**AC servo motor, 3.5 kW, with holding brake and absolute encoder**

**Who needs it and why**
- Machine-tool builders need it to drive feed axes, including vertical ones that must not drop when the power fails.
- It will be built in our own motor plant. Shorter and longer ratings follow, so tooling should serve the whole series.
- 6,000 a year. Middle price: reliability comes first, but cost is watched.

**Drive**
- 3.5 kW at 3,000 r/min: 11.1 N m continuous, 56 N m peak.
- Existing amplifier: 151 V, 16 A continuous, 82 A peak.
- Shaft load: 2,000 N across, at the middle of its usable length, with 980 N along it.
- Bearing life: 20,000 h under that load at a mean 1,000 r/min.

**Holding and position**
- Holds at least 35 N m without power and releases on 24 V DC.
- At most 0.5° of free play while held, when new.
- Absolute position, at least 100,000 steps a turn. Turns are still counted on the amplifier's 3.6 V battery.

**What it mates with**
- Machine face: 114.3 mm pilot, 3 mm high; four M12 screws on a 200 mm circle, put in from the motor's side.
- Clamping coupling: plain 35 mm shaft, standing out 79 mm, 75 mm of it usable.
- Existing cables with MIL-DTL-5015 plugs: size 24 (7 pins) for power, 10SL (2 pins) for the brake, 22 (19 pins) for the encoder. All leave on one side.

**Room and mass**
- At most 270 mm behind the mounting face.
- Within a 200 mm square about the shaft; on the cable side, sockets may reach 160 mm from the axis.
- At most 28 kg.

**Environment**
- Coolant, oil mist and chips: IP65, with no air filter to clean.
- 0 to 40 °C.

## Design

## What the numbers ask for

- Rated torque is 3,500 W / 314 rad/s = 11.1 N m. At 16 A the winding must give at least 0.70 N m an ampere.
- The side load acts 37.5 mm from the shaft's tip, 60 mm ahead of the front bearing's middle. The bearings stand 116.5 mm apart, so the front one carries 2,000 × 176.5 / 116.5 = 3,030 N and the rear one 1,030 N.
- Chips and oil mist rule out a fan. Heat leaves through the frame and the mounting flange.

## Fitting it into 270 mm

From the shaft backwards come flange, frame, rear bracket, brake cover and encoder. They end 241 mm behind the mounting face.

| Choice | Taken | Alternative, and why it loses |
|---|---|---|
| Winding | 12 teeth, one coil each, 8 poles | A distributed winding has ends about 30 mm long, against 12 mm here. Twice 18 mm more makes 277 mm |
| Housing | Extruded frame between castings | A one-piece cast housing needs a new die for each length of motor |
| Brake | One disc, gripped on both faces | One face holds 21 N m with the same springs; 35 are needed |
| Encoder | Own spindle and bearings | On the motor's shaft, the code disc stands 194 mm from the locating bearing. Aluminium outgrows steel there by 0.15 mm over 70 K, out of a 0.5 mm optical gap |

The brake sits behind the rear bearing, where its cover comes off without disturbing the rotor.

## A round stator between four mounting screws

The M12 screws stand 70.7 mm out in x and y. The frame's corners are hollowed to R13 to let them and their key in. That leaves 5 mm of wall around a 162 mm stator seat, so the stator fills the room there is.

The stack is shrunk in with 0.25 mm of interference. An estimated 7 MPa of pressure puts 7 × 81 / 5 = 113 MPa into the thin corners; 6063-T6 yields at about 170. At 100 °C about 0.10 mm is left. The grip is then an estimated 1,200 N m against 56, so no pin is needed.

The housing screws sit 77 mm out toward a flat and 47 mm off its middle, one to each flat and two more at the rear, between the bore and the hollow corners.

## Torque from 16 A

- The air gap's shear stress is 11.1 / (2π × 0.0535² × 0.085) = 7.3 kPa, modest enough for a motor without a fan.
- Magnets 4.5 mm thick give about 2.1 mWb a pole. With 46.5 turns a coil and a phase's four coils in parallel, torque is 1.5 × 4 × 0.866 × 46.5 × 0.0021 × √2 = 0.72 N m an ampere: 11.5 N m at 16 A.
- The same flux at 200 Hz induces about 130 V between lines, below the 151 V available. Cold magnets and the winding's own drop add to that, and are still to be worked out.
- At 82 A the sum gives 59 N m. Saturation should leave about 56, with little to spare.
- Two rows of magnets stand 7.5° apart against cogging. A moulded cage sets their pitch and skew.
- At 3,000 r/min each 48 g magnet pulls outward with about 240 N. That puts roughly 15 MPa into the 0.5 mm glass band, which bears several hundred.

## Shaft and bearings

A sealed 6308 in front locates the shaft. Collar and circlip hold its inner ring; a shoulder and a keeper plate with four M4 screws hold its outer ring. A 6206 floats at the rear under 120 N from a wave washer, so the housing can grow. O-rings in its outer ring stop it creeping.

When the shaft is pulled outward, the washer's 120 N adds to the 980 N. The 6308's equivalent load is then 0.56 × 3,030 + 1.79 × 1,100 = 3,670 N. With a rating of 41 kN, (41 / 3.67)³ gives 1,390 million turns, or 23,000 h at 1,000 r/min.

The shaft's weak section is the 37.5 mm circlip groove: 2,000 N × 48.5 mm gives 19 MPa before the notch effect. A notch factor of 4 makes that 76 MPa, against about 250 that C45 bears in rotating bending. Its seal track can be hardened.

## A brake that holds without power

Twelve springs, squeezed 5.2 mm at 18.9 N/mm, press the armature on the disc with 98 N each. With a friction of 0.35 at a mean radius of 52 mm, two faces hold 2 × 0.35 × 1,176 × 0.052 = 43 N m.

The armature's section at the inner pole is π × 88 × 5.8 = 1,600 mm². At 1.7 T it carries 2.7 mWb, which pulls about 1,500 N across the 0.3 mm gap, against the springs' 1,176 N.

Free play is 0.1 mm at the spline's 22 mm radius (0.26°), plus 0.2 mm at the armature's guides at 65.5 mm (0.17°). Shims under three spacers set the gap and take up wear.

## Encoder

A 20-bit glass disc gives 1,048,576 steps a turn. Two preloaded 6901 bearings carry its spindle. A cross-shaped coupler with sprung tongues takes up misalignment without play. On the battery, emitter and detector work only in pulses.

## Pieces, materials and processes

| Piece | Material | Process, and what it asks |
|---|---|---|
| Front flange, rear bracket, brake cover | A356 | Gravity die casting: draft, ribs, 1.2 mm stock on turned faces. The flange's rim is thicker than its 7 mm web and needs its own risers |
| Frame | 6063-T6 | Extruded, sawn, bored: one section for all lengths |
| Laminations | M400-50A | Stamped; 170 sheets of 0.5 mm, welded |
| Insulators, wedges, magnet cage | PBT-GF30 | Injection moulded |
| Shaft, rotor core | C45 | Turned, seats ground |
| Brake body | S235 | Turned and milled |
| Armature, fixed plate | S235 | Blanked, ground flat |
| Brake hub, coupling forks | Sintered steel | Pressed outline, fits machined |
| Encoder base, power box | A380 | Pressure die casting |
| Coupler | PPS-GF40 | Injection moulded; keeps its spring beside the warm brake |
| Encoder cap | PBT-GF30 | Injection moulded, slide for the socket |
| Foam gaskets | NBR foam | Die cut |

Bearings, magnets, oil seal, sockets, optics, circlips and screws are bought.

## Keeping coolant out and leads in order

A sprung lip seal runs on the shaft, its open side toward the machine's oil. O-rings close the four pilots; gaskets close the box, cap and sockets.

Three 2.5 mm² phase leads pass through a lined window in the frame, with a loop of slack behind the socket. The earth lead has its own screw on a bare spot face. The encoder's wires are folded under the cap, so that it lifts far enough to pull the plug.

## Assembly and service

1. Wind the stator and drop it into the frame at 150 °C.
2. Fit the rotor to the flange, then lower the frame over it.
3. Add the rear bracket. Two short screws hold it on their own whenever the brake cover is off.
4. Shrink on the brake hub. Lower the cover with its shut brake, turning the shaft until the teeth drop in.
5. Fit the encoder, store the magnets' angle, then wire box and sockets.

## Check against the brief

| Target | Verdict |
|---|---|
| 11.1 N m at 3,000 r/min, 16 A | 11.5 N m by calculation; voltage under load to be worked out, temperature to be tested |
| 56 N m at 82 A | To be tested; little margin. If it falls short, the stack must grow |
| 2,000 N and 980 N on the shaft | Met: 76 MPa at the groove with its notch, against about 250 |
| 20,000 h | Met by calculation: 23,000 h |
| 35 N m held | 43 N m by calculation; needs a friction of 0.29, to be tested |
| Release on 24 V | To be tested |
| 0.5° play | 0.43° at nominal sizes, which leaves 0.07° for tolerances; these are to be worked out and tested |
| 100,000 steps, battery backup | 1,048,576 steps; battery operation to be tested |
| Pilot, screws, shaft, plugs | Met: 114.3 × 3 mm, 13.5 mm holes on 200 mm, 35 × 79 mm, 7, 2 and 19 pins on one side; the cables' pin order is to be asked |
| 270 mm length | Met: 241 mm |
| 200 mm square, 160 mm to the sockets | Met: 176 mm, and 143 mm with the dust cap |
| 28 kg | Met: 25 kg |
| IP65, 0 to 40 °C | To be tested |
| Tooling for the series | Met in part: castings, frame section, sheets and encoder carry over; slot wedges and magnet cage need mould inserts for each length |
| Middle price, 6,000 a year | Not costed; to be done before tooling is ordered |

Weak spots that stay open:
- Run without pause at 3,000 r/min under full shaft load, the front bearing lasts only about 8,000 h. The buyer must say whether any axis runs so.
- The winding has no temperature sensor; the amplifier's overload trip protects it. The trip must be matched to the winding's heating, or a thermistor added.
- The encoder socket's shell sits on plastic and is not earthed; it needs a lead to the encoder's base. Over the socket's 32.8 mm opening, the cap's 37 mm hood is only (37 − 32.8) / 2 = 2.1 mm thick, and must be widened if a knock cracks it.
- The frame swells by about 0.2 mm over the stack, so its pilots need a finishing cut on a mandrel after shrinking.

design.py (build123d, millimetres) builds the pieces and their assembly, and ends with product, the parts list, where each made piece names the folder of its shop programs. Its other words: bodies: what moves as one, the first standing still; joins: how the copies of a body hold; joints: a tree, each at 0 in the pose drawn; after: joints that move first; stops: copies that meet at the end of a range; springs: their two ends; cables: drawn only; order: each copy with the way it comes from, and how far; show: about six seconds of the product at work; stands: false if it is held, hung or bolted down; mounted: what a wall, door or bench holds; part_of: the larger machine; yearly: how many are made in a year; spec: the ratings, loads, sizes and flows of such a product; drives: what moves each axis; tools: tool points with their payload. Part 1 of 3:

FILE: design.py
"""AC servo motor, 3.5 kW, 3000 r/min, with holding brake and absolute encoder."""

import math

from build123d import *


# ---- Housing -------------------------------------------------------------------------------------------
SIDE = 176
FLAT_W = 114  # each flat of the body, between the hollow corners
HOLLOW_R = 13  # room for the M12 mounting screws
EDGE_R = 2.5
SCREW_X, SCREW_Y = 47, 77  # housing screws, M8
SCREW_HOLE = 9
NOTCH_W, NOTCH_H = 19, 11  # room for a screw's head and washer
LAND_D, PAD_R = 183, 8.5  # the faces that bear on the frame
STOCK, FINE_STOCK = 1.2, 0.5  # on the machined faces of gravity and of pressure die castings
DRAFT, CORE_DRAFT, MOULD_DRAFT = 1.5, 2.5, 0.6
CAST_R = 1.5
LEAD, RING_EDGE = 0.5, 0.3  # lead-in chamfers
SPIGOT_H, SPIGOT_WALL, SPIGOT_PLAY = 5, 4, 0.07
CORD, GLAND_W, GLAND_H = 1.5, 1.2, 2  # O-rings and their counterbores
GASKET_T, GASKET_SET = 1, 0.8  # the sockets' rubber gaskets, as cut and as squeezed
FOAM_T, FOAM_SET = 1.5, 1  # closed-cell gaskets; feet on the box and the cap set their squeeze

# ---- Front flange: 176 servo flange, pilot 114.3 h6, four holes on a 200 circle -------------------------
FLANGE_T, LAND_H, CORNER_D = 18, 3, 230
PILOT_D, PILOT_H, PILOT_BORE = 114.3, 3, 104
MOUNT_PCD, MOUNT_HOLE = 200, 13.5
FLANGE_WEB, RIB_T, FLANGE_RIBS = 7, 4, 8
FRONT_BEARING = (40, 90, 23)  # 6308
FRONT_SEAT_Z, FRONT_HUB_D, FRONT_SHOULDER_D = 7, 102, 79
SEAL = (40, 62, 7)
SEAL_Z, SEAL_BOSS_D, SEAL_STOP_D, SEAL_STOP_T, DISH_Z = -2.5, 72, 56, 1.2, 1
SEAL_LEAD_D, SEAL_LEAD_ANGLE = 36.8, 30  # DIN 3760 cone on the shaft, which opens the lips
KEEPER_PCD, KEEPER_D, KEEPER_T, KEEPER_HEAD_Z, KEEPER_CBORE = 100, 110, 4, 5, 8
KEEPER_NIP = 0.15  # the outer ring stands proud of the hub, so that the keeper clamps it
FRONT_HUB_Z = FRONT_SEAT_Z + FRONT_BEARING[2] - KEEPER_NIP

# ---- Frame ---------------------------------------------------------------------------------------------
FRAME_L = 118
GROOVES, GROOVE_W, GROOVE_DEPTH = (27.5, 36), 4, 4
SOCKET_SIDE_GROOVE = 44
FRAME_FRONT_BORE, FRAME_REAR_BORE, FRAME_RAW_BORE = 160, 163, 158
STACK_SEAT_Z, STACK_SEAT_L, STACK_LEAD, RELIEF_W, RELIEF_DEPTH = 17, 86, 2, 2, 0.5
FRAME_THREAD = 18
WINDOW_W, WINDOW_H, WINDOW_Z, WINDOW_R = 26, 10, 108, 4  # way for the phase leads
GROMMET_WALL, GROMMET_L, GROMMET_GRIP, GROMMET_LIP = 0.9, 6.5, 0.15, (16, 2, 1)
EARTH_Z, EARTH_SPOT_Z = 66.5, 71.5
EARTH_SPOT_D, FOOT_SPOT_D, SPOT_DEPTH = 20, 5, 0.3  # bare spot faces, masked from the paint, under the earth terminal and the box's feet
POWER_Z = 93
PLATE = (25, 30, 0.2)  # nameplate

# ---- Rear bracket and brake cover ----------------------------------------------------------------------
BRACKET_T, BRACKET_LAND = 10, 0.7
REAR_BEARING = (30, 62, 16)  # creep-proof 6206
BAND_GROOVE_D, BAND_GROOVES = 59.5, (2.8, 13.2)  # two O-rings keep its outer ring from creeping in the warm aluminium
REAR_SEAT_Z, REAR_HUB_D, REAR_HOLE_D, BRACKET_WEB, BRACKET_RIB_Z = -12, 72, 52, 4, 6.5
WAVE = (61.6, 52.3, 0.7, 2.8)  # outside, inside, sheet, working height
WAVE_SHIM = (50, 61.8, 0.5)  # DIN 988, 50 x 62; keeps the washer's crests off the casting
COVER_H, COVER_STEP_Z, COVER_EDGE_R = 46, 35.5, 1
COVER_BORE, COVER_WALL, COVER_PAD_D = 154, 4, 124
COVER_FLOOR_Z, COVER_HOLE_D, COVER_BOSS_D, COVER_PAD_H = 36, 46, 10, 0.5
BRAKE_SOCKET_Z, BRAKE_BOSS_X, BRAKE_BOSS_W = 19.5, 98.5, 28

# ---- Stator: 12 teeth, 8 poles, star; the four coils of a phase lie in parallel -------------------------
# 0.72 N m an ampere with the magnets at 90 C: 11.5 N m at 16 A, 22.5 at 31.5 A, 56 at 82 A; copper loss 63 W at 16 A
# The stack is shrunk into the frame at 150 C. The fit presses with 7 MPa cold; at 100 C 0.1 of it is left, which holds 1200 N m
STATOR_D, STATOR_BORE, SHRINK_FIT = 162, 107, 0.25
SHEET_T, SHEETS, TEETH = 0.5, 170, 12
TOOTH_W, TIP_X, YOKE_X, SLOT_MOUTH, SLOT_R = 15, 56, 71, 3.5, 0.5
PEG_X, PEG_D, PEG_L, SEAM_D = 75, 3, 3, 3
LINER_T, LINER_LIP, LINER_CUFF = 0.25, 5.7, 2.3  # the lips reach the mouth, and the cuffs overlap the insulators, for 2.5 of creepage
WEDGE_W, WEDGE_T, WEDGE_NOSE, WEDGE_WEB = 7, 0.9, (3.3, 0.8), (1.2, 15.2)  # shuts the mouth; its web parts the two phases in the slot
SADDLE_T, CHEEK_T, CHEEK_H, CHEEK_W, FOOT_T, FOOT_X = 4.1, 1.1, 12, 22, 1.4, 78  # insulator
PLINTH_H, PLINTH_W, PLINTH_WALL = 2.4, 14.9, 1.5  # its part between the cuffs
COPPER_D, WIRE_D = 1, 1.1  # bare, and over its grade 2 enamel
WIRE_PITCH, WIRE_BEND, FIRST_TURN_X = 1.15, 2.2, 69.3
# Five layers leave a lane of 4.9 between neighbouring coils, for a needle of 2.5 that comes in by the mouth
LAYERS = (9.75, 9.75, 9.25, 9.25, 8.5)  # turns in each layer, inward and outward in turn
TAIL_X, TAIL_LIFT, START_TAIL_H, FINISH_TAIL_X = 74.4, 3.1, 9.4, 70.5
LINK_D, LINK_R, LINK_LEVELS = 2.6, 78.6, (3.2, 5.9, 8.6)  # PTFE wire, 2.5 mm2
STAR_D, STAR_LEVEL = 2.2, 8
LOOP_RADII, BRAKE_LOOP_R = (11.5, 14.2, 17), 6.9  # slack behind the sockets
STACK = SHEETS * SHEET_T
LINER_L = STACK + 2 * LINER_CUFF

# ---- Rotor ---------------------------------------------------------------------------------------------
SHAFT_D, SHAFT_OUT, SHAFT_USABLE = 35, 79, 75
COLLAR_D, CORE_SEAT_D, REAR_SHOULDER_D, HUB_SEAT_D, STUB_D = 50, 44, 36, 25, 10
BEARING_FIT, SPINDLE_FIT, CORE_FIT, HUB_FIT, STUB_FIT = 0.012, 0.01, 0.04, 0.025, 0.02  # interferences, on ground seats
RING_PLAY, BEARING_GLUE, MAGNET_GLUE = 0.06, 0.04, 0.05
CENTRE_D = {"front": 6, "rear": 3}  # centre holes
CORE_D, DISH_D, DISH_DEPTH, DISH_R = 95, 76, 4, 3
RING_D, RING_BORE, RING_T = 102, 85, 3  # balance rings
POLES, MAGNET_W, MAGNET_T, MAGNET_R, MAGNET_ROWS, BAND_T = 8, 35, 4.5, 42, 2, 0.5
ROW_L, ROW_SKEW = STACK / MAGNET_ROWS, 7.5  # the rows stand half a cogging period apart
CAGE_T, CAGE_PLAY, FINGER_H = 1.6, 0.05, 3  # a ring between the rows; its fingers set the magnets' pitch and the rows' skew
MAGNET_L = ROW_L - CAGE_T / 2 - 2 * CAGE_PLAY
CLIPS = {  # DIN 471: ring thickness, lug, back, plier hole, lug width, groove, gap, slot
    40: (1.75, 6, 4.4, 2.5, 5, 37.5, 5.6, 1.85),
    25: (1.2, 4.4, 3, 2, 4, 23.9, 4.2, 1.3),
    12: (1, 3.3, 1.8, 1.7, 3.4, 11.5, 3.3, 1.1),
}
KEY_W, KEY_H, KEY_L, KEY_DEPTH, HUB_KEYWAY = 8, 7, 20, 4, 3.3  # DIN 6885 A
FORK_BOSS_D, FORK_D, FORK_ARM_W, FORK_SLOT_W, FORK_SLOT_X, FORK_T = 17, 34, 8, 4, 10.8, 6
FORK_STOCK = 0.15  # on the sintered fork's bore and flanks
COUPLER_D, COUPLER_T, COUPLER_GAP, COUPLER_HOLE = 22, 3, 0.25, 12
# Each tongue of the coupler is a pair of leaves, whose flat, greased pads press on the slot's flanks with 13 N, at 40 MPa in the leaf
TONGUE_X, TONGUE_W, TONGUE_H, TONGUE_LEAD, LEAF_T = 11.1, 3.7, 3.75, 1, 1.2
TONGUE_PAD_W, TONGUE_PAD_L = 4.08, 1.5  # over the pads, unsprung
WRAP_T, RUBBER_W, RUBBER_T = 0.1, 2.2, 1.2
RUBBER_LOOPS = ((38, -9), (35, -2))  # height and tilt

# ---- Brake: twelve springs of 100 N on two faces at 52 mm hold 43 N m -----------------------------------
# The hot coil pulls 1500 N at 21.6 V across the set gap
BRAKE_D, BRAKE_BORE, BRAKE_H, BRAKE_GAP = 142, 38, 22, 0.3
BRAKE_PILOT_H, HUB_ROOM_D, HUB_ROOM_H = 3, 50, 8
COIL_GROOVE = (88, 120, 16)  # inside, outside, depth
POTTING_T, LEAD_HOLE_D, BRAKE_LEAD_D, BRAKE_LEAD_Y = 1, 6, 1.1, 2
SPRINGS, SPRING_PCD, SPRING_POCKET, POCKET_DEPTH = 12, 76, 8.5, 16
SPRING_D, SPRING_WIRE, SPRING_COILS, SPRING_FREE = 8, 1.4, 7, 21.5
BRAKE_SCREW_PCD, SPACER_PCD, SPACER_D, SPACER_BORE, GUIDE_W = 62, 131, 9, 5.3, 9.2
ARMATURE_T, ARMATURE_BORE, FIXED_PLATE_T, FIXED_PLATE_BORE = 5.8, 54, 4.8, 84
DISC_D, DISC_T, LINING_BORE, LINING_T = 118, 2, 90, 1.5
# The hub is shrunk on. The shut brake has 0.26 degrees of backlash in the spline, and above half its torque 0.17 more in the guides
SPLINE_MODULE, SPLINE_TEETH, SPLINE_ANGLE, SPLINE_PLAY, HUB_L = 2, 22, 30, 0.1, 22
HUB_TEETH_L, HUB_NOSE_D, HUB_END_D, HUB_LEAD_ANGLE = 10.5, 40.8, 37, 30  # the plain nose centres the disc before the teeth meet
SHIM = (5, 10, 0.5)  # DIN 988; picked from 0.1 to 0.8 to set the gap, and to take up wear
SPACER_L = BRAKE_GAP + ARMATURE_T + DISC_T + 2 * LINING_T - SHIM[2]

# ---- Encoder -------------------------------------------------------------------------------------------
BASE_W, BASE_CORNER_D, BASE_T = 92, 120, 5
BASE_PILOT_D, BASE_PILOT_BORE, BASE_PILOT_H, RECESS_DEPTH = 76, 71.5, 5.5, 6  # the pilot enters before the coupler's tongues
BASE_SCREW_PCD, CAP_SCREW_PCD = 109, 90
SPINDLE_BEARING = (12, 24, 6)  # 6901
BASE_HUB_D, BASE_HUB_Z, BASE_LIP_D, BASE_LIP_T, SLEEVE_D, SLEEVE_L = 30, -4, 21, 1, 23.9, 3.6
SPINDLE_WAVE = (23.6, 19.6, 0.3, 1.4)  # 3 high when free; pushes the outer rings apart with 35 N
SPINDLE_SHOULDER_D, SPINDLE_SHOULDER_H, TABLE_D, TABLE_T = 15, 1.5, 30, 2.5
GLASS_D, GLASS_BORE, GLASS_T, TRACK_R, OPTICS_ANGLE = 54, 16, 1, 22, 120
EMITTER_D, EMITTER_H, EMITTER_Z, EMITTER_BOSS_D, EMITTER_BOSS_Z, EMITTER_SLOT = 5.4, 7.5, 8, 10, 12, 2.5
DETECTOR, MASK = (5, 5, 1), (5, 5, 0.5)
POST_PCD, POST_D, POST_Z, POST_ANGLES = 63, 6, 20, (60, 180, 300)
BOARD_D, BOARD_T, BOARD_HOLE = 71, 1.6, 2.7
HEADER_X, HEADER_PINS, HEADER_PITCH = 20, 8, 2  # JST PH
HEADER, PLUG, PLUG_SEAT = (5, 20, 6.6), (3.6, 17.8, 6.85), 1.75
EMITTER_PAD_R, EMITTER_PAD_PITCH, EMITTER_PAD_HOLE = 31.5, 2.54, 1
CAP_D, CAP_H, CAP_WALL, CAP_R = 80, 40, 2.5, 2
CAP_RIM_D, CAP_RIM_T, CAP_EAR_R, CAP_FOOT_D = 85, 3, 5, 7
HOOD_W, HOOD_Z, HOOD_FACE_X, HOOD_PLATE_W, HOOD_PLATE_T, HOOD_BOSS_L, HOOD_BOSS_D = 37, 19, 57, 42, 4, 7.5, 6.5
TAPPING_D, TAPPING_PILOT, PILOT_DEPTH = 3, 2.4, 8.7
HOOD_CORE_D, HOOD_CORE_R, HOOD_CORE_ANGLES = 2.2, 19.5, (34, 57, 123)

# ---- Power box, sockets and dust caps ------------------------------------------------------------------
BOX_H, BOX_WALL, BOX_R, BOX_BOSS_D = 30, 3.5, 4, 8
STUD_D, STUD_X, STUD_Y = 3, 9.5, 19.7  # feet, milled and masked, that bear on the frame's spot faces and earth the box
STUD_H = FOAM_SET + SPOT_DEPTH
BOX_FOOT, BOX_TOP = (-23.5, 37, 50), (-22.5, 30, 47)  # from, to, width
SOCKETS = {  # MIL-DTL-5015 box sockets: flange, hole pitch, thread, barrel length, rear body, rear length
    "power": (44.5, 34.9, 38.1, 19, 34.9, 8),  # size 24, 1 1/2-18 UNEF
    "encoder": (41.3, 31.8, 34.9, 20, 31.8, 8),  # size 22, 1 3/8-18 UNEF
    "brake": (25.4, 18.3, 15.9, 14.5, 15.9, 7),  # size 10SL, 5/8-24 UNEF
}
CONTACTS = {  # pin diameter, and rings of (radius, count, first angle)
    "power": (3.6, ((0, 1, 0), (9.5, 6, 0))),  # insert 24-10
    "encoder": (1.6, ((0, 1, 0), (5.5, 6, 0), (11, 12, 0))),  # insert 22-14
    "brake": (1.6, ((2.4, 2, 90),)),  # insert 10SL-4
}
SOCKET_HOLES = {"power": 3.7, "encoder": 3.2, "brake": 3.2}
SOCKET_FLANGE_T, SOCKET_PLAY = 3.2, 0.5
BARREL_WALL, REAR_WALL, INSERT_FACE, CUP_L = 2.3, 3, 5.2, 4
DUST_CAP_L, DUST_CAP_WALL, DUST_CAP_RIM = 14, 1, 1.6
DUST_CAP_GRIP = 0.025  # share by which a cap's bottom is under its thread's size

# ---- Screws --------------------------------------------------------------------------------------------
PITCH = {2.5: 0.45, 3: 0.5, 4: 0.7, 5: 0.8, 8: 1.25}
TAP_DRILL = {2.5: 2.05, 3: 2.5, 4: 3.3, 5: 4.2, 8: 6.8}
CLEARANCE = {3: 3.4, 4: 4.5, 5: 5.5}
CAP_HEAD = {4: (7, 3), 5: (8.5, 4), 8: (13, 6)}  # ISO 4762: across, key
PAN_HEAD = {2.5: (5, 2.1), 3: (5.6, 2.4), 4: (8, 3.1)}  # ISO 7045: across, high
WASHER, EARTH_WASHER, BONDED_SEAL = (8.1, 12.7, 2), (4.1, 7.6, 0.9), (4.1, 7, 1)  # DIN 7980, DIN 127 B, steel with a nitrile lip
TOOTHED_WASHER, WASHER_TEETH = (3.2, 6, 0.4), 6  # DIN 6797 A, pressed flat; cuts through the power socket's paint, and earths its shell
DRILL_POINT = 140
BOX_THREAD, BASE_THREAD, BRAKE_THREAD, BOSS_THREAD, POST_THREAD = 6, 6.5, 10.5, 7, 5.5  # depths

# ---- Heights above the shaft's tip ---------------------------------------------------------------------
Z_FRAME = SHAFT_OUT + FLANGE_T + LAND_H
Z_BRACKET = Z_FRAME + FRAME_L
Z_COVER = Z_BRACKET + BRACKET_T
Z_BASE = Z_COVER + COVER_H
Z_CAP = Z_BASE + BASE_T + FOAM_SET
Z_STACK = Z_FRAME + STACK_SEAT_Z
Z_STACK_END = Z_STACK + STACK
Z_FRONT_BEARING = SHAFT_OUT + FRONT_SEAT_Z
Z_KEEPER = Z_FRONT_BEARING + FRONT_BEARING[2]
Z_CORE = Z_STACK - RING_T
CORE_L = STACK + 2 * RING_T
Z_REAR_BEARING = Z_BRACKET + REAR_SEAT_Z
Z_HUB = Z_REAR_BEARING + REAR_BEARING[2] + 3
Z_FORK = Z_HUB + HUB_L + 5
SHAFT_L = Z_FORK + FORK_T
Z_COUPLER = SHAFT_L + COUPLER_GAP
Z_SPINDLE = Z_COUPLER + COUPLER_T + COUPLER_GAP
Z_LOW_BEARING = Z_BASE + BASE_HUB_Z
Z_HIGH_BEARING = Z_LOW_BEARING + SPINDLE_BEARING[2] + SPINDLE_WAVE[3] + SLEEVE_L
Z_GLASS = Z_HIGH_BEARING + SPINDLE_BEARING[2] + SPINDLE_SHOULDER_H + TABLE_T
Z_BOARD = Z_BASE + POST_Z
Z_BRAKE = Z_COVER + COVER_FLOOR_Z - BRAKE_H
Z_ARMATURE = Z_BRAKE - BRAKE_GAP - ARMATURE_T
Z_DISC = Z_ARMATURE - LINING_T - DISC_T
Z_FIXED_PLATE = Z_BRAKE - SPACER_L - SHIM[2] - FIXED_PLATE_T
BASE_SEAT_Z = Z_HIGH_BEARING + SPINDLE_BEARING[2] - Z_BASE
X_BOX = SIDE / 2 + FOAM_SET

ON_FLOOR = (Align.CENTER, Align.CENTER, Align.MIN)
HANGING = (Align.CENTER, Align.CENTER, Align.MAX)
FLIP, SIDEWAYS = Rot(180, 0, 0), Rot(0, 90, 0)


# ---- Patterns and shared sketches ----------------------------------------------------------------------
def polar(radius, angle):
    return radius * math.cos(math.radians(angle)), radius * math.sin(math.radians(angle))


def circle_of(pcd, count, first=0):
    return [polar(pcd / 2, first + 360 * k / count) for k in range(count)]


def square_of(pitch):
    return [(i * pitch / 2, j * pitch / 2) for i, j in ((1, 1), (-1, 1), (-1, -1), (1, -1))]


def lean(height, angle=DRAFT):
    return height * math.tan(math.radians(angle))


QUARTERS = (0, 90, 180, 270)
LONG_SCREWS = [(SCREW_X, -SCREW_Y), (SCREW_Y, SCREW_X), (-SCREW_X, SCREW_Y), (-SCREW_Y, -SCREW_X)]
SHORT_SCREWS = [(SCREW_Y, -SCREW_X), (-SCREW_Y, SCREW_X)]
MOUNT_HOLES = circle_of(MOUNT_PCD, 4, 45)
KEEPER_SCREWS = circle_of(KEEPER_PCD, 4, 45)
SPRING_POCKETS = circle_of(SPRING_PCD, SPRINGS, 15)
BRAKE_SCREWS = circle_of(BRAKE_SCREW_PCD, 6)
SPACER_ANGLES = (90, 210, 330)
SPACERS = [polar(SPACER_PCD / 2, a) for a in SPACER_ANGLES]
BASE_SCREWS = circle_of(BASE_SCREW_PCD, 4, 45)
CAP_SCREWS = circle_of(CAP_SCREW_PCD, 4, 45)
POSTS = [polar(POST_PCD / 2, a) for a in POST_ANGLES]
TOOTH_ANGLES = [360 * k / TEETH for k in range(TEETH)]
POLE_ANGLES = [360 * k / POLES for k in range(POLES)]
HALF_SLOT = 180 / TEETH


def profile(points, radius=0):
    """A half section (r, z), to revolve about Z; corners off the axis are rounded by radius."""
    with BuildSketch(Plane.XZ) as half:
        Polygon(*points, align=None)
        if radius:
            fillet([v for v in half.vertices() if v.X > 0], radius)
    return half.sketch


def ring_points(bore, outside, height, edge=0.0):
    a, b = bore / 2, outside / 2
    if not edge:
        return [(a, 0), (b, 0), (b, height), (a, height)]
    return [(a + edge, 0), (b - edge, 0), (b, edge), (b, height - edge), (b - edge, height), (a + edge, height), (a, height - edge), (a, edge)]


def ring(bore, outside, height, edge=0.0):
    with BuildPart() as part:
        revolve(profile(ring_points(bore, outside, height, edge)), Axis.Z)
    return part.part


def drafted(sketch, depth, angle):
    """A sketch drawn back from its plane by depth, narrowing by the draft angle."""
    plane = Plane(sketch.faces()[0])
    with BuildPart() as part:
        extrude(plane.to_local_coords(sketch), depth, taper=angle)
        mirror(about=Plane.XY, mode=Mode.REPLACE)
    return plane.from_local_coords(part.part)


def core_pin(diameter, depth, angle=CORE_DRAFT):
    """A cored hole from z = 0 down."""
    with BuildPart() as pin:
        Cone(diameter / 2 - lean(depth, angle), diameter / 2, depth, align=HANGING)
    return pin.part


def upright(x, y, length, width, height, radius):
    """A moulded wall that runs from x along +X, drafted, and round at its two top edges."""
    with BuildPart() as wall:
        with BuildSketch():
            with Locations((x, y)):
                Rectangle(length, width, align=(Align.MIN, Align.CENTER))
        extrude(amount=height, taper=MOULD_DRAFT)
        fillet(wall.edges().filter_by(Axis.X).group_by(Axis.Z)[-1], radius)
    return wall.part


def drilled_depth(size, depth):
    return depth + 1.6 * PITCH[size]


def tapped_hole(size, depth):
    """A blind tapped hole from z = 0 down, with the tap drill's point."""
    core, drilled = TAP_DRILL[size] / 2, drilled_depth(size, depth)
    point = lean(core, 90 - DRILL_POINT / 2)
    with BuildPart() as hole:
        revolve(profile([(0, 0), (size / 2, 0), (size / 2, -depth), (core, -depth), (core, -drilled), (0, -drilled - point)]), Axis.Z)
    return hole.part


def body_outline(z=0.0, inset=0.0):
    """The section of the body: a square with four hollow corners."""
    with BuildSketch(Plane.XY.offset(z)) as outline:
        Rectangle(SIDE - 2 * inset, FLAT_W - 2 * inset)
        Rectangle(FLAT_W - 2 * inset, SIDE - 2 * inset)
        fillet([v for v in outline.vertices() if max(abs(v.X), abs(v.Y)) < FLAT_W / 2 + 1], HOLLOW_R + inset)
        fillet([v for v in outline.vertices() if max(abs(v.X), abs(v.Y)) > SIDE / 2 - inset - 0.01], EDGE_R)
    return outline.sketch


def land_outline(z, screws):
    """The raised face that bears on the frame: a ring with a pad at each screw."""
    with BuildSketch(Plane.XY.offset(z)) as land:
        Circle(LAND_D / 2)
        with Locations(*screws):
            Circle(PAD_R)
        Rectangle(SIDE - 0.4, SIDE - 0.4, mode=Mode.INTERSECT)
        with Locations(*MOUNT_HOLES):
            Circle(HOLLOW_R + 2, mode=Mode.SUBTRACT)
    return land.sketch


def notch_outline(z, screws, corner):
    """Room round each screw's head, open to its flat, and also to the hollow corner if corner is set."""
    reach = 2 * NOTCH_W
    with BuildSketch(Plane.XY.offset(z)) as notches:
        for x, y in screws:
            wide_x, wide_y = corner or abs(x) > abs(y), corner or abs(y) > abs(x)
            with Locations((x + math.copysign(reach / 2, x) * wide_x, y + math.copysign(reach / 2, y) * wide_y)):
                RectangleRounded(NOTCH_W + reach * wide_x, NOTCH_W + reach * wide_y, NOTCH_W / 2 - 0.5)
    return notches.sketch


def rib_outline(z, inner, outer, count, first=0):
    """The roots of radial ribs."""
    with BuildSketch(Plane.XY.offset(z)) as ribs:
        with PolarLocations((inner + outer) / 2, count, first):
            Rectangle(outer - inner, RIB_T)
    return ribs.sketch


def spigot_path(diameter, root, way, out):
    """A spigot as it is turned: its lead-in, its side, and the face at its root."""
    r, tip = (diameter - SPIGOT_PLAY) / 2, root + way * SPIGOT_H
    return [(r - LEAD, tip), (r, tip - way * LEAD), (r, root), (out, root)]


def gland_path(diameter, face, way):
    """The mouth of a bore with its O-ring counterbore and lead-in; way points into the metal."""
    r = diameter / 2
    return [(r + GLAND_W + 0.3, face), (r + GLAND_W, face + way * 0.3), (r + GLAND_W, face + way * GLAND_H), (r, face + way * GLAND_H)]


def removed(path, z):
    """What a turning tool takes: all between its path and the height z."""
    return profile([(path[0][0], z), *path, (path[-1][0], z)])


# ---- Front flange --------------------------------------------------------------------------------------
FLANGE_FACE_PATH = [(SEAL[1] / 2, -PILOT_H), (PILOT_D / 2 - LEAD, -PILOT_H), (PILOT_D / 2 - 0.005, LEAD - PILOT_H), (PILOT_D / 2 - 0.005, 0), (CORNER_D / 2 + 1, 0)]
SEAL_BORE_PATH = [(SEAL[1] / 2 + 0.4, -PILOT_H), (SEAL[1] / 2, 1 - PILOT_H), (SEAL[1] / 2, SEAL_Z + SEAL[2]), (SEAL_STOP_D / 2 - 2, SEAL_Z + SEAL[2])]
FLANGE_LAND_PATH = spigot_path(FRAME_FRONT_BORE, FLANGE_T + LAND_H, 1, CORNER_D / 2 - 10)
FRONT_SEAT_PATH = [(FRONT_BEARING[1] / 2 + LEAD, FRONT_HUB_Z), (FRONT_BEARING[1] / 2, FRONT_HUB_Z - LEAD), (FRONT_BEARING[1] / 2, FRONT_SEAT_Z), (FRONT_SHOULDER_D / 2 - 1, FRONT_SEAT_Z)]


def front_flange_casting():
    land, spigot_r, hub_r, bore_r = FLANGE_T + LAND_H, FRAME_FRONT_BORE / 2, FRONT_HUB_D / 2, FRONT_BEARING[1] / 2
    rim, hub_top, nose, stop = land + SPIGOT_H, FRONT_HUB_Z + STOCK, -PILOT_H - STOCK, SEAL_Z + SEAL[2]
    room_r, flare = spigot_r - SPIGOT_WALL, lean(hub_top - FLANGE_WEB, CORE_DRAFT)
    with BuildPart() as casting:
        with BuildSketch(Plane.XY.offset(FLANGE_T), mode=Mode.PRIVATE) as outline:
            Rectangle(SIDE, SIDE)
            Circle(CORNER_D / 2, mode=Mode.INTERSECT)
            fillet(outline.vertices(), EDGE_R)
        add(drafted(outline.sketch, FLANGE_T + STOCK, DRAFT))
        extrude(land_outline(FLANGE_T, LONG_SCREWS), LAND_H + STOCK, taper=2 * DRAFT)
        revolve(profile([(0, land), (spigot_r + STOCK + 0.2, land), (spigot_r + STOCK, rim), (hub_r + 3, rim), (hub_r + 3, hub_top), (0, hub_top)]), Axis.Z)
        revolve(profile([(0, nose), (PILOT_D / 2 + STOCK, nose), (PILOT_D / 2 + STOCK + 0.2, 0), (0, 0)]), Axis.Z)
        room = [(hub_r + flare, FLANGE_WEB), (room_r - flare, FLANGE_WEB), (room_r, hub_top + 2), (hub_r, hub_top + 2)]
        revolve(profile(room, CAST_R), Axis.Z, mode=Mode.SUBTRACT)
        extrude(rib_outline(FLANGE_WEB - 1, hub_r - 2, room_r + 1, FLANGE_RIBS), FLANGE_T - FLANGE_WEB, taper=CORE_DRAFT)
        with BuildSketch(Plane.XY.offset(FLANGE_WEB - 1)):
            with Locations(*KEEPER_SCREWS):
                Circle((KEEPER_D - KEEPER_PCD) / 2 + lean(hub_top - FLANGE_WEB))
        extrude(amount=hub_top - FLANGE_WEB + 1, taper=DRAFT)
        seat, relief = FRONT_SEAT_Z + STOCK, stop + SEAL_STOP_T
        bore = [(0, hub_top), (bore_r - STOCK, hub_top), (bore_r - STOCK - lean(hub_top - seat), seat), (FRONT_SHOULDER_D / 2, seat), (FRONT_SHOULDER_D / 2 - 0.2, relief),
                (SEAL_STOP_D / 2, relief), (SEAL_STOP_D / 2 + 0.1, stop - STOCK), (SEAL[1] / 2 - STOCK - 0.3, stop - STOCK), (SEAL[1] / 2 - STOCK, nose), (0, nose)]
        revolve(profile(bore), Axis.Z, mode=Mode.SUBTRACT)
        dish = [(SEAL_BOSS_D / 2, nose - 2), (PILOT_BORE / 2, nose - 2), (PILOT_BORE / 2 - 0.6, DISH_Z), (SEAL_BOSS_D / 2 + 0.6, DISH_Z)]
        revolve(profile(dish, CAST_R), Axis.Z, mode=Mode.SUBTRACT)
        extrude(notch_outline(-STOCK, LONG_SCREWS, False), NOTCH_H + STOCK, taper=CORE_DRAFT, mode=Mode.SUBTRACT)
        with Locations(*[(x, y, FLANGE_T) for x, y in MOUNT_HOLES]):
            add(core_pin(MOUNT_HOLE - 2 * STOCK, FLANGE_T + STOCK, DRAFT), mode=Mode.SUBTRACT)
    return casting.part


def make_front_flange():
    with BuildPart() as flange:
        add(front_flange_casting())
        for path in (FLANGE_FACE_PATH, SEAL_BORE_PATH):
            revolve(removed(path, -2 * PILOT_H), Axis.Z, mode=Mode.SUBTRACT)
        for path in (FLANGE_LAND_PATH, FRONT_SEAT_PATH, [(FRONT_BEARING[1] / 2, FRONT_HUB_Z), (KEEPER_D / 2 + 2, FRONT_HUB_Z)]):
            revolve(removed(path, FRONT_HUB_Z + 2), Axis.Z, mode=Mode.SUBTRACT)
        with Locations(*MOUNT_HOLES):
            Hole(MOUNT_HOLE / 2)
        with Locations(*LONG_SCREWS):
            Hole(SCREW_HOLE / 2)
        with Locations(*[(x, y, KEEPER_HEAD_Z) for x, y in KEEPER_SCREWS]):
            Hole(CLEARANCE[4] / 2)
            Cylinder(KEEPER_CBORE / 2, KEEPER_HEAD_Z + PILOT_H, align=HANGING, mode=Mode.SUBTRACT)
    return flange.part


def make_bearing_keeper():
    with BuildPart() as keeper:
        with BuildSketch():
            Circle(KEEPER_D / 2)
            Circle(FRONT_SHOULDER_D / 2, mode=Mode.SUBTRACT)
        extrude(amount=KEEPER_T)
        with Locations(*KEEPER_SCREWS):
            Hole(4 / 2)
    return keeper.part


# ---- Frame ---------------------------------------------------------------------------------------------
FRAME_FRONT_PATH = gland_path(FRAME_FRONT_BORE, 0, 1)
STACK_MOUTH_Z = STACK_SEAT_Z + STACK_SEAT_L
FRAME_REAR_PATH = [*gland_path(FRAME_REAR_BORE, FRAME_L, -1), (FRAME_REAR_BORE / 2, STACK_MOUTH_Z + STACK_LEAD), (STATOR_D / 2, STACK_MOUTH_Z)]
BOX_SCREWS = [(y, POWER_Z + z) for y, z in square_of(SOCKETS["power"][1])]
FOOT_SPOTS = [(i * STUD_Y, POWER_Z + j * STUD_X) for i, j in square_of(2)]


def frame_section():
    with BuildSketch() as section:
        add(body_outline())
        grooves = [(a, g) for a in QUARTERS for g in GROOVES] + [(0, SOCKET_SIDE_GROOVE)]
        with Locations(*[Rot(0, 0, a) * Pos(SIDE / 2, side * g) for a, g in grooves for side in (1, -1)]):
            Rectangle(2 * GROOVE_DEPTH, GROOVE_W, mode=Mode.SUBTRACT)
        fillet([v for v in section.vertices() if min(abs(v.X), abs(v.Y)) < SOCKET_SIDE_GROOVE + GROOVE_W], 0.6)
        Circle(FRAME_RAW_BORE / 2, mode=Mode.SUBTRACT)
    return section.sketch


def make_frame():
    r, small = STATOR_D / 2, FRAME_FRONT_BORE / 2
    relief = [(r + RELIEF_DEPTH, STACK_SEAT_Z), (r + RELIEF_DEPTH, STACK_SEAT_Z + RELIEF_W), (r, STACK_SEAT_Z + RELIEF_W)]
    with BuildPart() as frame:
        extrude(frame_section(), FRAME_L)
        revolve(profile([(0, 0), *FRAME_FRONT_PATH, (small, STACK_SEAT_Z), *relief, *FRAME_REAR_PATH[::-1], (0, FRAME_L)]), Axis.Z, mode=Mode.SUBTRACT)
        with Locations(*[Pos(x, y) * FLIP for x, y in LONG_SCREWS], *[Pos(x, y, FRAME_L) for x, y in LONG_SCREWS + SHORT_SCREWS]):
            add(tapped_hole(8, FRAME_THREAD), mode=Mode.SUBTRACT)
        with Locations(*[Pos(SIDE / 2, y, z) * SIDEWAYS for y, z in BOX_SCREWS]):
            add(tapped_hole(3, BOX_THREAD), mode=Mode.SUBTRACT)
        with BuildSketch(Plane.YZ.offset(SIDE / 2)):
            with Locations((0, WINDOW_Z)):
                RectangleRounded(WINDOW_W, WINDOW_H, WINDOW_R)
            with Locations((0, EARTH_Z)):
                Circle(4 / 2)
        extrude(amount=small - SIDE / 2 - 2, mode=Mode.SUBTRACT)
        with BuildSketch(Plane.YZ.offset(SIDE / 2)):
            with Locations((0, EARTH_SPOT_Z)):
                Circle(EARTH_SPOT_D / 2)
            with Locations(*FOOT_SPOTS):
                Circle(FOOT_SPOT_D / 2)
        extrude(amount=-SPOT_DEPTH, mode=Mode.SUBTRACT)
    return frame.part


def make_lead_grommet():
    """Lines the frame's window from z = 0 inward; its lip lies on the frame."""
    with BuildPart() as grommet:
        with BuildSketch():
            RectangleRounded(WINDOW_H + 2 * GROMMET_GRIP, WINDOW_W + 2 * GROMMET_GRIP, WINDOW_R + GROMMET_GRIP)
            offset(amount=-GROMMET_WALL, mode=Mode.SUBTRACT)
        extrude(amount=-GROMMET_L)
        with BuildSketch():
            with Locations((WINDOW_H / 2 + GROMMET_GRIP - GROMMET_WALL, 0)):
                Rectangle(GROMMET_WALL + GROMMET_LIP[1], GROMMET_LIP[0], align=(Align.MIN, Align.CENTER))
        extrude(amount=GROMMET_LIP[2])
    return grommet.part


def make_nameplate():
    with BuildPart() as plate:
        with BuildSketch():
            RectangleRounded(PLATE[0], PLATE[1], 1)
        extrude(amount=PLATE[2])
    return plate.part


# ---- Rear bracket --------------------------------------------------------------------------------------
REAR_SHOULDER_Z = REAR_SEAT_Z + REAR_BEARING[2] + WAVE[3] + WAVE_SHIM[2]
REAR_SEAT_R = REAR_BEARING[1] / 2 + 0.01  # G6: the outer ring floats
BRACKET_FRONT_PATH = spigot_path(FRAME_REAR_BORE, 0, -1, CORNER_D / 2 - 10)
BRACKET_REAR_PATH = spigot_path(COVER_BORE, BRACKET_T, 1, CORNER_D / 2 - 8)
REAR_SEAT_PATH = [(REAR_SEAT_R + LEAD, REAR_SEAT_Z), (REAR_SEAT_R, REAR_SEAT_Z + LEAD), (REAR_SEAT_R, REAR_SHOULDER_Z), (REAR_HOLE_D / 2 - 1, REAR_SHOULDER_Z)]


def rear_bracket_casting():
    front_r, rear_r, hub_r, web = FRAME_REAR_BORE / 2, COVER_BORE / 2, REAR_HUB_D / 2, BRACKET_WEB / 2
    top, rim = BRACKET_T + STOCK, BRACKET_T + SPIGOT_H
    with BuildPart() as casting:
        extrude(body_outline(BRACKET_LAND), top - BRACKET_LAND, taper=DRAFT)
        add(drafted(land_outline(BRACKET_LAND, LONG_SCREWS + SHORT_SCREWS), BRACKET_LAND + STOCK, 2 * DRAFT))
        revolve(profile([(0, REAR_SEAT_Z), (hub_r + 3, REAR_SEAT_Z), (hub_r + 3, -SPIGOT_H), (front_r + STOCK, -SPIGOT_H), (front_r + STOCK + 0.2, 0), (0, 0)]), Axis.Z)
        revolve(profile([(0, BRACKET_T), (rear_r + STOCK + 0.2, BRACKET_T), (rear_r + STOCK, rim), (0, rim)]), Axis.Z)
        front_room = [(hub_r, REAR_SEAT_Z - 2), (front_r - SPIGOT_WALL + 0.6, REAR_SEAT_Z - 2), (front_r - SPIGOT_WALL - 0.3, -web), (hub_r + 0.6, -web)]
        revolve(profile(front_room, CAST_R), Axis.Z, mode=Mode.SUBTRACT)
        rear_room = [(0, BRACKET_T), (hub_r, BRACKET_T), (hub_r + 0.6, web), (rear_r - SPIGOT_WALL - 0.6, web), (rear_r - SPIGOT_WALL + 0.2, rim + 2), (0, rim + 2)]
        revolve(profile(rear_room, CAST_R), Axis.Z, mode=Mode.SUBTRACT)
        extrude(rib_outline(web - 1, hub_r - 2, rear_r - 2, 6), BRACKET_RIB_Z - web + 1, taper=2 * CORE_DRAFT)
        seat = REAR_SHOULDER_Z - STOCK
        bore = [(0, REAR_SEAT_Z), (REAR_SEAT_R - STOCK, REAR_SEAT_Z), (REAR_SEAT_R - STOCK - lean(seat - REAR_SEAT_Z), seat), (REAR_HOLE_D / 2 + 0.1, seat), (REAR_HOLE_D / 2 - 0.2, BRACKET_T), (0, BRACKET_T)]
        revolve(profile(bore), Axis.Z, mode=Mode.SUBTRACT)
    return casting.part


def make_rear_bracket():
    with BuildPart() as bracket:
        add(rear_bracket_casting())
        for path in (BRACKET_FRONT_PATH, REAR_SEAT_PATH):
            revolve(removed(path, REAR_SEAT_Z - 2), Axis.Z, mode=Mode.SUBTRACT)
        revolve(removed(BRACKET_REAR_PATH, 2 * BRACKET_T), Axis.Z, mode=Mode.SUBTRACT)
        with Locations(*LONG_SCREWS, *SHORT_SCREWS):
            Hole(SCREW_HOLE / 2)
    return bracket.part


# ---- Brake cover ---------------------------------------------------------------------------------------
RECESS_Z = COVER_H - RECESS_DEPTH
COVER_MOUTH_PATH = [*gland_path(COVER_BORE, 0, 1), (COVER_BORE / 2, SPIGOT_H + 1), (COVER_BORE / 2 - 2, SPIGOT_H + 3)]
COVER_FLOOR_PATH = [(BASE_PILOT_D / 2 + COVER_WALL + 2, COVER_FLOOR_Z), (COVER_HOLE_D / 2 + LEAD, COVER_FLOOR_Z), (COVER_HOLE_D / 2, COVER_FLOOR_Z + LEAD), (COVER_HOLE_D / 2, RECESS_Z + 2)]
RECESS_PATH = [*gland_path(BASE_PILOT_D, COVER_H, -1), (BASE_PILOT_D / 2, RECESS_Z), (COVER_HOLE_D / 2 - 2, RECESS_Z)]
BRAKE_SOCKET_FACE = Plane((BRAKE_BOSS_X, 0, BRAKE_SOCKET_Z), x_dir=(0, 0, -1), z_dir=(1, 0, 0))


def brake_lead_way():
    return BRAKE_SOCKET_FACE * core_pin(SOCKETS["brake"][4] + 2 * SOCKET_PLAY, BRAKE_BOSS_X - COVER_BORE / 2 + 4, 2)


def brake_cover_casting():
    top, floor, bore_r = COVER_H - COVER_PAD_H, COVER_FLOOR_Z - STOCK, COVER_BORE / 2 - STOCK
    roof, well_r = top - COVER_WALL, BASE_PILOT_D / 2 + COVER_WALL
    with BuildPart() as casting:
        extrude(body_outline(-STOCK), top + STOCK, taper=DRAFT)
        fillet(casting.faces().sort_by(Axis.Z)[-1].edges(), COVER_EDGE_R)
        add(drafted(notch_outline(top, LONG_SCREWS, True), top - COVER_STEP_Z, CORE_DRAFT), mode=Mode.SUBTRACT)
        extrude(notch_outline(-STOCK, SHORT_SCREWS, True), NOTCH_H + STOCK, taper=CORE_DRAFT, mode=Mode.SUBTRACT)
        revolve(profile([(0, top), (COVER_PAD_D / 2 + 0.3, top), (COVER_PAD_D / 2, COVER_H + STOCK), (0, COVER_H + STOCK)]), Axis.Z)
        with BuildSketch(Plane((SIDE / 2 - 3, 0, BRAKE_SOCKET_Z), x_dir=(0, 0, 1), z_dir=(-1, 0, 0)), mode=Mode.PRIVATE) as boss:
            RectangleRounded(BRAKE_BOSS_W, BRAKE_BOSS_W, 4)
        add(drafted(boss.sketch, BRAKE_BOSS_X - SIDE / 2 + 3, CORE_DRAFT))
        room = [(0, -STOCK - 2), (bore_r, -STOCK - 2), (bore_r - lean(roof, 2), roof), (well_r + 0.5, roof), (well_r, floor), (0, floor)]
        revolve(profile(room, CAST_R), Axis.Z, mode=Mode.SUBTRACT)
        rib_h = roof + 1 - COVER_FLOOR_Z - COVER_PAD_H
        add(drafted(rib_outline(roof + 1, well_r - 1, bore_r + 1, 8), rib_h - 1, 2 * CORE_DRAFT))
        with Locations(*[(x, y, roof + 1) for x, y in BASE_SCREWS]):
            add(core_pin(COVER_BOSS_D, rib_h, 2 * CORE_DRAFT))
        well = [(0, COVER_H + STOCK), (BASE_PILOT_D / 2 - STOCK, COVER_H + STOCK), (BASE_PILOT_D / 2 - STOCK - 0.3, RECESS_Z + STOCK),
                (COVER_HOLE_D / 2 - STOCK, RECESS_Z + STOCK), (COVER_HOLE_D / 2 - STOCK - 0.3, floor), (0, floor)]
        revolve(profile(well), Axis.Z, mode=Mode.SUBTRACT)
        with Locations(*[Pos(x, y, -STOCK) * FLIP for x, y in LONG_SCREWS]):
            add(core_pin(SCREW_HOLE + 2 * lean(COVER_STEP_Z + STOCK), COVER_STEP_Z + STOCK, DRAFT), mode=Mode.SUBTRACT)
        add(brake_lead_way(), mode=Mode.SUBTRACT)
    return casting.part


def make_brake_cover():
    with BuildPart() as cover:
        add(brake_cover_casting())
        for path in ([(COVER_BORE / 2, 0), (CORNER_D / 2, 0)], COVER_MOUTH_PATH, [*COVER_FLOOR_PATH, (0, RECESS_Z + 2)]):
            revolve(removed(path, -2), Axis.Z, mode=Mode.SUBTRACT)
        for path in ([(BASE_PILOT_D / 2, COVER_H), (COVER_PAD_D / 2 + 1, COVER_H)], RECESS_PATH):
            revolve(removed(path, COVER_H + 2), Axis.Z, mode=Mode.SUBTRACT)
        with Locations(*BRAKE_SCREWS):
            Hole(CLEARANCE[5] / 2)
        with Locations(*[(x, y, COVER_H) for x, y in BASE_SCREWS]):
            add(tapped_hole(4, BASE_THREAD), mode=Mode.SUBTRACT)
        with Locations(*[BRAKE_SOCKET_FACE.location * Pos(x, y) for x, y in square_of(SOCKETS["brake"][1])]):
            add(tapped_hole(3, BOSS_THREAD), mode=Mode.SUBTRACT)
    return cover.part


# ---- Stator --------------------------------------------------------------------------------------------
def slot_points():
    """The corners of a slot whose middle lies along +x, from one side of its mouth to the other."""
    def beside(x, y):  # from the frame of the tooth on the slot's -y side
        return polar(math.hypot(x, y), math.degrees(math.atan2(y, x)) - HALF_SLOT)
    lip = TIP_X / math.cos(math.radians(HALF_SLOT)) - lean(SLOT_MOUTH / 2, HALF_SLOT)
    side = [(STATOR_BORE / 2 - 2, -SLOT_MOUTH / 2), (lip, -SLOT_MOUTH / 2), beside(TIP_X, TOOTH_W / 2), beside(YOKE_X, TOOTH_W / 2)]
    return [*side, (YOKE_X / math.cos(math.radians(HALF_SLOT)), 0), *[(x, -y) for x, y in side[::-1]]]


def slot_outline():
    with BuildSketch() as slot:
        Polygon(*slot_points(), align=None)
        fillet(slot.vertices(), SLOT_R)
    return slot.sketch


def make_stator_lamination():
    with BuildPart() as sheet:
        with BuildSketch():
            Circle((STATOR_D + SHRINK_FIT) / 2)
            Circle(STATOR_BORE / 2, mode=Mode.SUBTRACT)
            with PolarLocations(0, TEETH, HALF_SLOT):
                add(slot_outline(), mode=Mode.SUBTRACT)
            with PolarLocations(PEG_X, TEETH):
                Circle(PEG_D / 2, mode=Mode.SUBTRACT)
            with PolarLocations(STATOR_D / 2, TEETH // 2, 2 * HALF_SLOT):
                Circle(SEAM_D / 2, mode=Mode.SUBTRACT)  # grooves for the weld seams
        extrude(amount=SHEET_T)
    return sheet.part


def liner_points(inset=0.0):
    """The corners of a liner from lip to lip, on its outside or inset from it."""
    points = [Vector(p) for p in slot_points()[1:-1]]
    for end, corner in ((0, 1), (-1, -2)):
        points[end] = points[corner] + (points[end] - points[corner]).normalized() * LINER_LIP
    normals = [Vector(0, 0, 1).cross(b - a).normalized() for a, b in zip(points, points[1:])]
    return [p + (m + n) * (inset / (1 + m.dot(n))) for p, m, n in zip(points, [normals[0], *normals], [*normals, normals[-1]])]


def make_slot_liner():
    outside, inside = liner_points(), liner_points(LINER_T)
    with BuildPart() as liner:
        with BuildSketch():
            with BuildLine():
                FilletPolyline(*outside, radius=SLOT_R)
                FilletPolyline(*inside, radius=SLOT_R - LINER_T)
                Line(outside[0], inside[0])
                Line(outside[-1], inside[-1])
            make_face()
        extrude(amount=LINER_L)
    return liner.part


WEDGE_X = (TIP_X + LINER_T) / math.cos(math.radians(HALF_SLOT)) - lean(WEDGE_NOSE[0] / 2, HALF_SLOT)
WEDGE_DROOP = lean((WEDGE_W - WEDGE_NOSE[0]) / 2, HALF_SLOT)


def make_slot_wedge():
    """Long in x. Its wings lie on the liner's lips, its nose in the slot's mouth; the web points to the yoke, along z."""
    nose, depth = WEDGE_NOSE[0] / 2, WEDGE_NOSE[1]
    half = [(nose, -depth), (nose, 0), (WEDGE_W / 2, -WEDGE_DROOP), (WEDGE_W / 2, WEDGE_T - WEDGE_DROOP), (nose, WEDGE_T)]
    with BuildPart() as wedge:
        with BuildSketch(Plane.YZ):
            Polygon(*half, *[(-y, z) for y, z in half[::-1]], align=None)
        extrude(amount=LINER_L / 2, both=True)
        with Locations((0, 0, WEDGE_T)):
            add(upright(-LINER_L / 2, 0, LINER_L, WEDGE_WEB[0], WEDGE_WEB[1] - WEDGE_T, RING_EDGE))
    return wedge.part


SADDLE_W = TOOTH_W + 2 * LINER_T
INNER_CHEEK_X, OUTER_CHEEK_X = TIP_X + 0.2, YOKE_X - CHEEK_T

def make_insulator():
    length = OUTER_CHEEK_X + CHEEK_T - INNER_CHEEK_X
    with BuildPart() as insulator:
        with BuildSketch():
            with Locations((INNER_CHEEK_X + length / 2, 0)):
                RectangleRounded(length, PLINTH_W, SLOT_R)
                with GridLocations(0, (PLINTH_W - PLINTH_WALL) / 2, 1, 2):
                    RectangleRounded(length - 2 * PLINTH_WALL, (PLINTH_W - 3 * PLINTH_WALL) / 2, SLOT_R, mode=Mode.SUBTRACT)
        extrude(amount=PLINTH_H)
        with BuildSketch(Plane.YZ.offset(INNER_CHEEK_X + CHEEK_T / 2)) as saddle:
            with Locations((0, PLINTH_H)):
                Trapezoid(SADDLE_W, SADDLE_T - PLINTH_H, 90 - MOULD_DRAFT, align=(Align.CENTER, Align.MIN))
            fillet(saddle.vertices().group_by(Axis.Y)[-1], WIRE_BEND - WIRE_D / 2)
        extrude(amount=OUTER_CHEEK_X - INNER_CHEEK_X)
        with Locations((0, 0, PLINTH_H)):
            add(upright(INNER_CHEEK_X, 0, CHEEK_T, CHEEK_W, CHEEK_H - PLINTH_H, 5))
            add(upright(OUTER_CHEEK_X, 0, CHEEK_T, TOOTH_W - 0.5, CHEEK_H - PLINTH_H, 3))
        add(upright(OUTER_CHEEK_X, 0, FOOT_X - OUTER_CHEEK_X, TOOTH_W - 4, FOOT_T, 0.5))  # foot on the yoke
        with Locations((PEG_X, 0)):
            Cylinder((PEG_D + 0.04) / 2, PEG_L, align=HANGING)
        chamfer(insulator.edges().sort_by(Axis.Z)[0], 0.4)
    return insulator.part


def coil_corners():
    """The wire's way round the tooth at +x, from the rear and back to it: corners, bend radii, and each bend's advance along the tooth."""
    layers = [layer for layer, turns in enumerate(LAYERS) for _ in range(round(4 * turns))]
    end, side, lift = STACK / 2 + SADDLE_T + WIRE_D / 2 + 0.02, SADDLE_W / 2 + WIRE_D / 2 + 0.02, STACK / 2 + TAIL_LIFT
    x, corners = FIRST_TURN_X, []
    for k, (layer, after) in enumerate(zip(layers, [*layers[1:], layers[-1]])):
        across, along = (after, layer) if k % 2 else (layer, after)
        y, z = (side + across * WIRE_PITCH) * (1, -1, -1, 1)[k % 4], (end + along * WIRE_PITCH) * (-1, -1, 1, 1)[k % 4]
        advance = WIRE_PITCH / 4 * (1 if layer % 2 else -1)
        corners.append(((x, y, z), WIRE_BEND + after * WIRE_PITCH, advance))
        x += advance
    start = [((TAIL_X, side, STACK / 2 + START_TAIL_H), 0, 0), ((TAIL_X, side, lift), WIRE_BEND, 0), ((FIRST_TURN_X, side, lift), WIRE_BEND, 0)]
    finish = [((x, y, STACK / 2 + STAR_LEVEL), WIRE_BEND, 0), ((FINISH_TAIL_X, y, STACK / 2 + STAR_LEVEL), 0, 0)]
    return [(Vector(point), radius, advance) for point, radius, advance in start + corners + finish]


def coil_legs(corners):
    return [b - a - Vector(advance, 0, 0) for (a, _, advance), (b, _, _) in zip(corners, corners[1:])]


def wire_bend(start, u, v, radius, advance):
    """A right angle from the heading u to v; two arcs where it also advances along the tooth."""
    end = start + (u + v) * radius + Vector(advance, 0, 0)
    if not advance:
        return [Edge.make_tangent_arc(start, u, end)]
    reach = math.sqrt(2 * radius**2 + advance**2 / 2) - radius
    a, b = start + u * reach, end - v * reach
    return [Edge.make_tangent_arc(start, u, (a + b) / 2), Edge.make_tangent_arc((a + b) / 2, b - a, end)]


def make_coil():
    corners = coil_corners()
    here, headings, edges = corners[0][0], [leg.normalized() for leg in coil_legs(corners)], []
    for (corner, radius, advance), u, v in zip(corners[1:], headings, headings[1:]):
        edges += [Edge.make_line(here, corner - u * radius), *wire_bend(corner - u * radius, u, v, radius, advance)]
        here = edges[-1] @ 1
    with BuildPart() as coil:
        with BuildLine() as way:
            add([*edges, Edge.make_line(here, corners[-1][0])])
        with BuildSketch(Plane(corners[0][0], z_dir=(0, 0, -1))):
            Circle(WIRE_D / 2)
        sweep(path=way.wire(), clean=False)
    return coil.part


# ---- Rotor ---------------------------------------------------------------------------------------------
SHAFT_STEPS = [  # diameter, and where it ends
    (SHAFT_D + 0.005, SHAFT_USABLE),  # +0.010/0
    (SEAL[0] - 0.05, Z_FRONT_BEARING),
    (FRONT_BEARING[0] + BEARING_FIT, Z_KEEPER),
    (COLLAR_D, Z_CORE + DISH_DEPTH),
    (CORE_SEAT_D + CORE_FIT, Z_CORE + CORE_L - DISH_DEPTH),
    (REAR_SHOULDER_D, Z_REAR_BEARING),
    (REAR_BEARING[0] + BEARING_FIT, Z_HUB),
    (HUB_SEAT_D + HUB_FIT, Z_FORK),
    (STUB_D + STUB_FIT, SHAFT_L),
]
SHAFT_GROOVES = [(40, Z_FRONT_BEARING - CLIPS[40][7]), (25, Z_HUB + HUB_L)]  # circlip, and where its groove begins
KEY_Z = Z_HUB + HUB_L / 2


def stepped(steps):
    """The outline (r, z) of a stepped shaft, with a lead-in on each outer corner."""
    points, start = [], 0
    for k, (d, end) in enumerate(steps):
        before, after = steps[k - 1][0] if k else 0, steps[k + 1][0] if k + 1 < len(steps) else 0
        r = d / 2
        points += [(r - LEAD, start), (r, start + LEAD)] if d > before + 1 else [(r, start)]
        points += [(r, end - LEAD), (r - LEAD, end)] if d > after + 1 else [(r, end)]
        start = end
    return points


def shaft_outline(steps):
    """The stepped outline, with the seal's cone in place of a lead-in at the start of the second step."""
    points, r = stepped(steps), steps[1][0] / 2
    k = points.index((r - LEAD, SHAFT_USABLE))
    return [*points[:k], (SEAL_LEAD_D / 2, SHAFT_USABLE), (r, SHAFT_USABLE + lean(r - SEAL_LEAD_D / 2, 90 - SEAL_LEAD_ANGLE)), *points[k + 2:]]


def make_shaft():
    front, rear = CENTRE_D["front"] / 2, CENTRE_D["rear"] / 2
    with BuildPart() as shaft:
        revolve(profile([(0, lean(front, 60)), (front, 0), *shaft_outline(SHAFT_STEPS), (rear, SHAFT_L), (0, SHAFT_L - lean(rear, 60))]), Axis.Z)
        for size, z in SHAFT_GROOVES:
            with Locations((0, 0, z)):
                add(ring(CLIPS[size][5], size + 1, CLIPS[size][7]), mode=Mode.SUBTRACT)
        with BuildSketch(Plane.YZ.offset(HUB_SEAT_D / 2 - KEY_DEPTH)):
            with Locations((0, KEY_Z)):
                SlotOverall(KEY_L, KEY_W, rotation=90)
        extrude(amount=KEY_H, mode=Mode.SUBTRACT)
    return shaft.part


def core_outside():
    """From the front face to the middle."""
    seat = (RING_BORE - RING_PLAY) / 2
    return [(seat - LEAD, 0), (seat, LEAD), (seat, RING_T), (CORE_D / 2, RING_T)]


def core_inside():
    """From the front face to the bore; the dish's inner corner is rounded."""
    return [(DISH_D / 2, 0), (DISH_D / 2, DISH_DEPTH), (CORE_SEAT_D / 2 + 1, DISH_DEPTH), (CORE_SEAT_D / 2, DISH_DEPTH + 1)]


def make_rotor_core():
    half = core_inside()[::-1] + core_outside()
    with BuildPart() as core:
        with BuildSketch(Plane.XZ) as section:
            Polygon(*half, *[(r, CORE_L - z) for r, z in half[::-1]], align=None)
            fillet([v for v in section.vertices() if abs(v.X - DISH_D / 2) < 0.01 and 0 < v.Y < CORE_L], DISH_R)
        revolve(axis=Axis.Z)
    return core.part


def make_balance_ring():
    with BuildPart() as balance:
        revolve(profile(ring_points(RING_BORE, RING_D, RING_T, RING_EDGE)), Axis.Z)
    return balance.part


CROWN_X = CORE_D / 2 + MAGNET_GLUE + MAGNET_T - MAGNET_R  # centre of a magnet's crown


def make_magnet():
    with BuildPart() as magnet:
        with BuildSketch():
            with Locations((CROWN_X, 0)):
                Circle(MAGNET_R)
            Rectangle(CORE_D, MAGNET_W, align=(Align.MIN, Align.CENTER), mode=Mode.INTERSECT)
            Circle(CORE_D / 2 + MAGNET_GLUE, mode=Mode.SUBTRACT)
        extrude(amount=MAGNET_L)
    return magnet.part


def make_magnet_cage():
    """The ring stands on z = 0; a finger runs along each gap between two magnets, as far as the balance ring."""
    half_pole, foot = 180 / POLES, CORE_D / 2 + 3 * CAGE_PLAY
    flank = [(x, lean(x, half_pole) - (MAGNET_W / 2 + CAGE_PLAY) / math.cos(math.radians(half_pole))) for x in (foot, foot + FINGER_H)]
    with BuildPart(mode=Mode.PRIVATE) as finger:
        with BuildSketch():
            Polygon(*[(x, -y) for x, y in flank], *flank[::-1], align=None)
        extrude(amount=ROW_L - CAGE_T / 2, taper=MOULD_DRAFT)
    with BuildPart() as cage:
        revolve(profile(ring_points(CORE_D + 2 * CAGE_PLAY, RING_D, CAGE_T)), Axis.Z)
        with Locations(*[row * Rot(0, 0, a + half_pole) for row in (FLIP, Pos(0, 0, CAGE_T) * Rot(0, 0, ROW_SKEW)) for a in POLE_ANGLES]):
            add(finger.part)
    return cage.part


def make_retaining_band():
    with BuildPart() as band:
        for radius, mode in ((MAGNET_R + BAND_T, Mode.ADD), (MAGNET_R, Mode.SUBTRACT)):
            with BuildSketch() as hull:
                RegularPolygon(CROWN_X + radius / math.cos(math.pi / POLES), POLES)
                fillet(hull.vertices(), radius)
            extrude(amount=ROW_L, mode=mode)
    return band.part


def fork_slots(z, width):
    with BuildSketch(Plane.XY.offset(z)) as slots:
        with PolarLocations(FORK_SLOT_X + FORK_D / 4, 2):
            SlotCenterToCenter(FORK_D / 2, width)
    return slots.sketch
